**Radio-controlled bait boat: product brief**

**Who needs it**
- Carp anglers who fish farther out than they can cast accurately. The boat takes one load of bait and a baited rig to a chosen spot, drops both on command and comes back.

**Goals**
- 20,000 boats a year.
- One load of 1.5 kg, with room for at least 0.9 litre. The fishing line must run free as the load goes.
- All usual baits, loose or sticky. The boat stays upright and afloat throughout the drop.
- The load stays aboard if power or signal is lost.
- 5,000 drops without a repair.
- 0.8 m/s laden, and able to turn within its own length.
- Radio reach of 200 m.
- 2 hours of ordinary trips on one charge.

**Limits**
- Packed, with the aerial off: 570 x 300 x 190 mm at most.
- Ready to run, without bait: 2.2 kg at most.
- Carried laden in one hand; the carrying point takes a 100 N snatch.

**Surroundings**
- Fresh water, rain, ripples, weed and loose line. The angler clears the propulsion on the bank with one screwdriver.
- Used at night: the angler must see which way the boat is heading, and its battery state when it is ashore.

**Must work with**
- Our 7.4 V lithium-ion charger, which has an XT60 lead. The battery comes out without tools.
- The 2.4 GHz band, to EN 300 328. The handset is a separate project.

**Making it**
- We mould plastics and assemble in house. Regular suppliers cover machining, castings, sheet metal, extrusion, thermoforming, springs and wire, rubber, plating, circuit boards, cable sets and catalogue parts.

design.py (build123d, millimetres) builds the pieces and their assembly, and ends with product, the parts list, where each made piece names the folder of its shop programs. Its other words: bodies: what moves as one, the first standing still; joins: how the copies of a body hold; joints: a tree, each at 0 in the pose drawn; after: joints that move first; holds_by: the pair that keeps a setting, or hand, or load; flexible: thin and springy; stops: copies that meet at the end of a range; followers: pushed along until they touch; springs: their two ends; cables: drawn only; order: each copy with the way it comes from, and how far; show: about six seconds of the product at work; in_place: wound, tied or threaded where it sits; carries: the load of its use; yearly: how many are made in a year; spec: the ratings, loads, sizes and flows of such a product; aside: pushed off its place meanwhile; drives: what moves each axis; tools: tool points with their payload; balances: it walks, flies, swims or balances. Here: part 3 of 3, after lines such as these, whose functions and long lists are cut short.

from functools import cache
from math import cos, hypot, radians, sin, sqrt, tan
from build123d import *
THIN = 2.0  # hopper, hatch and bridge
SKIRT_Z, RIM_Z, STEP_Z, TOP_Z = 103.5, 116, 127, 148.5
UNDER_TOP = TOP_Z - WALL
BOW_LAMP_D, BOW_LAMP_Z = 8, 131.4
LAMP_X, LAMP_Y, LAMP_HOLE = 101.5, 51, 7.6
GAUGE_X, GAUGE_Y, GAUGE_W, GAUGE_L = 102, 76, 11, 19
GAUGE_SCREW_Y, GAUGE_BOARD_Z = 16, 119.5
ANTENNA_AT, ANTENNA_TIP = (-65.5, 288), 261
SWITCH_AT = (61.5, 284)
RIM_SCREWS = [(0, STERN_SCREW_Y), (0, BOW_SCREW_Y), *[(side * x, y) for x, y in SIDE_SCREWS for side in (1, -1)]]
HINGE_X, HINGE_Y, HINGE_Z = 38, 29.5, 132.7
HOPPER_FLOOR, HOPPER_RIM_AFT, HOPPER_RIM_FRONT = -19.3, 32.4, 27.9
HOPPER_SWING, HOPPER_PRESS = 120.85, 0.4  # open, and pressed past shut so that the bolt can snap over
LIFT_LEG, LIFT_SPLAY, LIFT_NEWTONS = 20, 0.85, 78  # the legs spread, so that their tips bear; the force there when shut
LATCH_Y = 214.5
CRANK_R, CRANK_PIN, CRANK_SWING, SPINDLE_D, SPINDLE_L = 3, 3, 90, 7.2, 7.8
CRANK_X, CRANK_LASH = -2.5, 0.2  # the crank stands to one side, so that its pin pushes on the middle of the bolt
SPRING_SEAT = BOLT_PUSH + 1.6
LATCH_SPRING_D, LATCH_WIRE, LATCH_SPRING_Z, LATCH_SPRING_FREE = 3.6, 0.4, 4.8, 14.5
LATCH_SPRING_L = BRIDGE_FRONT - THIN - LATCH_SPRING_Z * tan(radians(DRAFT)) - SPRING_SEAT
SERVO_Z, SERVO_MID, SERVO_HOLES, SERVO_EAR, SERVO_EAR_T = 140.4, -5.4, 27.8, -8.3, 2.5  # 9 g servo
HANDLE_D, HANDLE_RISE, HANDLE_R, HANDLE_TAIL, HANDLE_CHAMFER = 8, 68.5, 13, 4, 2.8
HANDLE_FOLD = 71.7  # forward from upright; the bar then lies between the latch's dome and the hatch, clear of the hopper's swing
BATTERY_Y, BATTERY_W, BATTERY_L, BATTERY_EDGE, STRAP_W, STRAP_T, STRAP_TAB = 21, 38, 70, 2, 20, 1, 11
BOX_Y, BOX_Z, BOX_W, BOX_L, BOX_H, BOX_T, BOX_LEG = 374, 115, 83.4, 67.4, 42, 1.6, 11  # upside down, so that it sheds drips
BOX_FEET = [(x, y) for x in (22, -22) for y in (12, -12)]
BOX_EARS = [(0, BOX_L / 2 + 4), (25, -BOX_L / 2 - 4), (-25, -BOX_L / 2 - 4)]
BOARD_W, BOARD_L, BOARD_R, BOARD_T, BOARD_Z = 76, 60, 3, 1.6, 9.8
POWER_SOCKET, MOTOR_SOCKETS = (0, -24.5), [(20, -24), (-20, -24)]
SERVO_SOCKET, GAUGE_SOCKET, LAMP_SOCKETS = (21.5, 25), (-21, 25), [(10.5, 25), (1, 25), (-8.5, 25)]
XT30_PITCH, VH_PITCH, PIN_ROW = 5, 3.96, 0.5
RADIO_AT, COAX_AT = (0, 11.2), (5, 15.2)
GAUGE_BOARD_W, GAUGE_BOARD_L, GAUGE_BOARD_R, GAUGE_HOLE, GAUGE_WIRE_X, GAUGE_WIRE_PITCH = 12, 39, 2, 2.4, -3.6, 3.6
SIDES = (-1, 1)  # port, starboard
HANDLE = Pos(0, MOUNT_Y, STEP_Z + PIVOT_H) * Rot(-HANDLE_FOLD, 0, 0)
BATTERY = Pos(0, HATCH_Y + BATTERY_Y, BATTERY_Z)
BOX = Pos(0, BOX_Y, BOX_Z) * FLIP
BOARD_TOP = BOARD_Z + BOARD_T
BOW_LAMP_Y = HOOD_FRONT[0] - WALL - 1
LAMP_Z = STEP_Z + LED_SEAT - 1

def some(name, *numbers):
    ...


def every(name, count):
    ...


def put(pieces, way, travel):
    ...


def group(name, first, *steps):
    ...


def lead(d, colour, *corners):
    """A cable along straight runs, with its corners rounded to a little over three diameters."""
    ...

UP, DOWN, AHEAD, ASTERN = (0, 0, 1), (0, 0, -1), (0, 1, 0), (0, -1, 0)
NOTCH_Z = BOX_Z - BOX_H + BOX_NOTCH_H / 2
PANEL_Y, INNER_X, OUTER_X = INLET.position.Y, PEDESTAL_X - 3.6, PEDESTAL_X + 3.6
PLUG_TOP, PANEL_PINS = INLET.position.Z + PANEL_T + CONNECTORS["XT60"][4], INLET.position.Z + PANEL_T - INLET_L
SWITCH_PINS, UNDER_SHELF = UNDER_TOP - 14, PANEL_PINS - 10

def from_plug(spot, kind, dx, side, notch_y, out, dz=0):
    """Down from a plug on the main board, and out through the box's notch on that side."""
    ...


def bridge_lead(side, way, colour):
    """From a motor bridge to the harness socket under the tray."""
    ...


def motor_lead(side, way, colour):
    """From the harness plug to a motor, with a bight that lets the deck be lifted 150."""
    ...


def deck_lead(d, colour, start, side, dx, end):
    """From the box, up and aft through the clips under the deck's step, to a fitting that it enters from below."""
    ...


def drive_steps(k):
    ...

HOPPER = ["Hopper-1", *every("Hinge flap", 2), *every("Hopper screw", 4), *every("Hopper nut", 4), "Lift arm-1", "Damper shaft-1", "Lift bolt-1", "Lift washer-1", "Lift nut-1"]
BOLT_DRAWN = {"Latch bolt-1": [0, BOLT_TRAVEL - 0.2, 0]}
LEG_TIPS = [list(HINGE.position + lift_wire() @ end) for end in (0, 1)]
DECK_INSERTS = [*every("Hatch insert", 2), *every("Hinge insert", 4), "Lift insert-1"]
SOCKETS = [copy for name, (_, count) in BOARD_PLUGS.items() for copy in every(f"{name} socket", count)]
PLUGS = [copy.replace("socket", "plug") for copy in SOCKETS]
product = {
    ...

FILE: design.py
    "springs": [
        {"copy": "Lift spring-1", "from": ["frame", LEG_TIPS[0]], "to": ["hopper", LEG_TIPS[1]]},
        {"copy": "Latch spring-1", "from": ["frame", [0, LATCH_Y + SPRING_SEAT + LATCH_SPRING_L, TOP_Z + LATCH_SPRING_Z]], "to": ["bolt", [0, LATCH_Y + SPRING_SEAT, TOP_Z + LATCH_SPRING_Z]]},
    ],
    "drives": [
        # A propeller's peak is that at the controller's current limit.
        *[{"joint": f"{name} propeller", "by": [f"Motor can-{k}", f"Motor rotor-{k}"], "rated": 0.012, "peak": 0.027, "speed": 36000} for k, name in enumerate(("port", "starboard"), 1)],
        {"joint": "latch servo", "by": ["Servo case-1", "Servo output-1"], "rated": 0.06, "peak": 0.18, "speed": 600},
    ],
    "tools": [{"on": "Hopper-1", "at": [0, HINGE_Y + 90, HINGE_Z + HOPPER_FLOOR + THIN], "payload_kg": 1.5}],
    "carries": [{"on": ["Hopper-1"], "newtons": 15}],
    "balances": True,  # it floats
    # Rails
    #   7.4 V, 3.6 A at full speed and 7.3 A at most: battery > XT60 > 7.5 A fuse > switch > XT30 J1, in 1 mm2. The switch cuts everything.
    #   5 V, 0.7 A: step-down U2 (2 A), for the servo.  3.3 V, 0.35 A: step-down U3 (2 A), also fed by the battery, for the radio module U1 and the gauge.
    # Loads and inputs
    #   Port motor: driver U4 and a MOSFET bridge > J2.  Starboard motor: U5 and a bridge > J3. Both pairs, 0.75 mm2, pass through the harness plug, the only link between deck and hull.
    #   U1 reads each bridge's shunt, holds its motor to 3.3 A, stops it after 2 s at that limit, and stops both when the signal is lost.
    #   Latch servo, with its own potentiometer: 5 V and a pulse from U1 > J4 > three-core lead.
    #   Port, bow and starboard lamps: 7.4 V through 270 ohms, switched by a MOSFET > J5, J6, J7 > twin leads.
    #   Gauge: three outputs of U1 > J8 > four wires. U1 reads the battery through a divider.  Antenna: U1 > U.FL > 1.13 coaxial lead.
    "cables": [
        *[lead(2.2, colour, (-x, PANEL_Y, PLUG_TOP), (-x, PANEL_Y, top), (turn, PANEL_Y, top), (turn, BATTERY.position.Y - BATTERY_W / 2, top - 1))
          for colour, x, top, turn in (("red", INNER_X, PLUG_TOP + 7.5, 3), ("black", OUTER_X, PLUG_TOP + 10, 6))],
        lead(2.2, "red", (-INNER_X, PANEL_Y, PANEL_PINS), (-INNER_X, PANEL_Y, UNDER_SHELF), (INNER_X, PANEL_Y, UNDER_SHELF), (INNER_X, PANEL_Y, PANEL_PINS)),
        lead(2.2, "red", (OUTER_X, PANEL_Y, PANEL_PINS), (OUTER_X, PANEL_Y, UNDER_SHELF), (SWITCH_AT[0], SWITCH_AT[1] + 3, UNDER_SHELF), (SWITCH_AT[0], SWITCH_AT[1] + 3, SWITCH_PINS)),
        lead(2.2, "red", *from_plug(POWER_SOCKET, "XT30", XT30_PITCH / 2, 1, -7, 58, -1.5), (SWITCH_AT[0], SWITCH_AT[1] - 3, 90), (SWITCH_AT[0], SWITCH_AT[1] - 3, SWITCH_PINS)),
        lead(2.2, "black", *from_plug(POWER_SOCKET, "XT30", -XT30_PITCH / 2, -1, -7, 58, -1.5), (-58, 330, 86), (-OUTER_X, PANEL_Y, 100), (-OUTER_X, PANEL_Y, PANEL_PINS)),
        *[part(side, way, colour) for part in (bridge_lead, motor_lead) for side in SIDES for way, colour in ((1, "red"), (-1, "black"))],
        lead(2.2, "orange", *from_plug(SERVO_SOCKET, "XH3", 0, -1, 13, 52), (-52, 345, 108), (-50, LATCH_Y, SERVO_Z - 23), (CRANK_X + SERVO_MID - 11.25, LATCH_Y, SERVO_Z - 23)),
        deck_lead(1.8, "blue", from_plug(LAMP_SOCKETS[0], "XH2", 0, -1, 8, 64), -1, 0, (-LAMP_X, LAMP_Y, LAMP_Z - 4)),
        deck_lead(1.8, "blue", from_plug(LAMP_SOCKETS[2], "XH2", 0, 1, 8, 66), 1, 2, (LAMP_X, LAMP_Y, LAMP_Z - 4)),
        *[deck_lead(1.1, colour, from_plug(GAUGE_SOCKET, "XH4", -2.5 * k, 1, 13.5 - 1.4 * k, 60 - 1.3 * k), 1, -1.9 - 1.3 * k, (GAUGE_X + GAUGE_WIRE_X, GAUGE_Y + GAUGE_WIRE_PITCH * k, GAUGE_BOARD_Z - BOARD_T))
          for colour, k in (("red", -1.5), ("yellow", -0.5), ("green", 0.5), ("white", 1.5))],
        lead(1.8, "white", *from_plug(LAMP_SOCKETS[1], "XH2", 0, 1, 3, 52), (52, BOX_Y + 3, 108), (50, 412, 108), (0, BOW_LAMP_Y - 10, 108), (0, BOW_LAMP_Y - 10, BOW_LAMP_Z), (0, BOW_LAMP_Y - 3, BOW_LAMP_Z)),
        lead(1.13, "black", (BOX * Pos(*COAX_AT, BOARD_TOP + 3.3)).position, (-COAX_AT[0], BOX_Y + COAX_AT[1], NOTCH_Z), (-36, BOX_Y, NOTCH_Z), (ANTENNA_AT[0], BOX_Y, NOTCH_Z), (*ANTENNA_AT, 110), (*ANTENNA_AT, UNDER_TOP - 8)),
    ],
    "order": [
        {"put": ["Hull-1"]},
        put(every("Rim insert", len(RIM_SCREWS)), UP, 10),
        *drive_steps(1),
        *drive_steps(2),
        put(every("Bracket screw", 4), UP, 90),
        put(every("Weed guard", 2), DOWN, 30),
        put(every("Guard screw", 8), DOWN, 15),
        put(some("Cable clip", 1, 2), UP, 90),
        put("Rim seal-1", UP, 10),
        group("deck", "Deck-1",
              put(DECK_INSERTS + every("Lamp holder", 2), UP, 30),
              put(every("Stern lamp", 2) + ["Gauge window-1"] + some("Cable clip", 3, 4, 5, 6), DOWN, 30),
              put("Bow lamp-1", AHEAD, 20),
              put("Gauge board-1", DOWN, 20),
              put(every("Gauge screw", 2), DOWN, 25),
              put(["Switch-1", "Antenna socket-1"], DOWN, 60),
              put(["Switch boot-1", "Antenna nut-1"], UP, 20),
              put(["Crank seal-1", *every("Bridge seal", 2), *every("Mount seal", 2)], UP, 10),
              put("Latch crank-1", UP, 15),
              put(["Servo case-1", "Servo output-1"], DOWN, 45),
              put(every("Servo screw", 2), DOWN, 35),
              group("latch", "Latch bridge-1", put("Latch bolt-1", DOWN, 25), put("Latch spring-1", DOWN, 10)),
              put("@latch", UP, 15),
              put(every("Bridge washer", 2), DOWN, 45),
              put(every("Bridge screw", 2), DOWN, 55),
              put(every("Handle mount", 2), UP, 10),
              put(every("Mount washer", 2), DOWN, 45),
              put(every("Mount screw", 2), DOWN, 55),
              put("Handle-1", UP, 15),
              put("Handle pin-1", (-1, 0, 0), 20),
              put("Handle pin-2", (1, 0, 0), 20),
              group("hopper", "Hopper-1",
                    *[put([f"Hinge leaf-{k}", f"Hinge flap-{k}"], DOWN, 30) for k in (1, 2)],
                    {**put(every("Hopper screw", 4), DOWN, 12), "aside": {leaf: [0, -30, 0] for leaf in every("Hinge leaf", 2)}},
                    put(every("Hopper nut", 4), UP, 30),
                    group("lift", "Lift cradle-1", put("Lift spring-1", UP, 20), put(["Damper barrel-1", "Damper shaft-1"], (-1, 0, 0), 40), put("Lift arm-1", (-1, 0, 0), 30),
                          {"put": ["Lift bolt-1"], "path": [[0, 0, -12.5], [0, 20, 0]]}),
                    put("@lift", DOWN, 35),
                    put("Lift washer-1", UP, 25),
                    put("Lift nut-1", UP, 25)),
              {**put("@hopper", UP, 60), "aside": BOLT_DRAWN},
              {**put([*every("Hinge screw", 4), "Lift screw-1"], UP, 15), "aside": {**BOLT_DRAWN, **{piece: [0, 0, 120] for piece in HOPPER}}},
              group("tray", "Battery tray-1", put(["Battery socket-1", "Fuse holder-1"], UP, 20), put(every("Panel screw", 4), UP, 15), put("Harness socket-1", DOWN, 10)),
              put("@tray", DOWN, 40),
              put(every("Tray screw", 4), DOWN, 40),
              put("Board box-1", DOWN, 30),
              put(every("Box screw", len(BOX_FEET)), DOWN, 65),
              group("board", "Main board-1", put(SOCKETS + ["Radio module-1"], DOWN, 10)),
              put("@board", DOWN, 40),
              put(every("Board screw", 4), DOWN, 45),
              put(PLUGS + ["Coax plug-1"], DOWN, 35),
              put("Box lid-1", DOWN, 10),
              put(every("Lid screw", len(BOX_EARS)), DOWN, 15),
              # The motors' plug goes in last, while the deck is held over the hull.
              put("Harness plug-1", ASTERN, 12)),
        put("@deck", UP, 90),
        put(every("Rim screw", len(RIM_SCREWS)), UP, 15),
        # Fuse and battery go in through the hatch, as their user changes them.
        put("Fuse-1", UP, 35),
        group("battery", "Battery-1", {"put": ["Battery strap-1"], "in_place": "tied"}),
        put("@battery", UP, 80),
        put("Battery plug-1", UP, 35),
        group("hatch", "Hatch-1", put("Hatch seal-1", DOWN, 10)),
        {"put": ["@hatch"], "path": [[0, 0, 12], [0, 110, 0]]},
        put(every("Thumb screw", 2), UP, 15),
        put(["Antenna-1", "Drain plug-1"], UP, 15),
    ],
    "show": [
        {"light": True, "seconds": 0.4},
        {"move": {"port propeller": -1800, "starboard propeller": 1800}, "seconds": 1.6, "steady": True},
        {"move": {"latch servo": CRANK_SWING}, "seconds": 0.4},
        {"move": {"hopper": HOPPER_SWING}, "seconds": 0.6},
        {"move": {"port propeller": -720, "starboard propeller": 2880}, "seconds": 1, "steady": True},
        {"move": {"hopper": 0}, "seconds": 0.9},
        {"move": {"latch servo": 0}, "seconds": 0.3},
        {"move": {"handle": HANDLE_FOLD}, "seconds": 0.5},
        {"move": {"handle": 0}, "seconds": 0.5},
    ],
    "spec": {"size": [510, 270, None], "grams": 1994, "volts": 7.4, "watts": 16, "run_hours": 2,
             "work": [{"drive": "latch servo", "by": "motor", "out": "latch", "travel": 4, "newtons": 13, "rated": 180}],
             "loads": [{"on": "Handle-1", "newtons": 100, "way": list((HANDLE * Pos(0, 0, 1)).position - HANDLE.position), "at": list((HANDLE * Pos(0, 0, HANDLE_RISE)).position)},  # along its legs, as when it is raised
                       *[{"on": piece, "newtons": LIFT_NEWTONS, "way": way, "at": tip} for piece, way, tip in zip(("Lift cradle-1", "Lift arm-1"), (DOWN, UP), LEG_TIPS)]]},  # the lift spring, shut
}
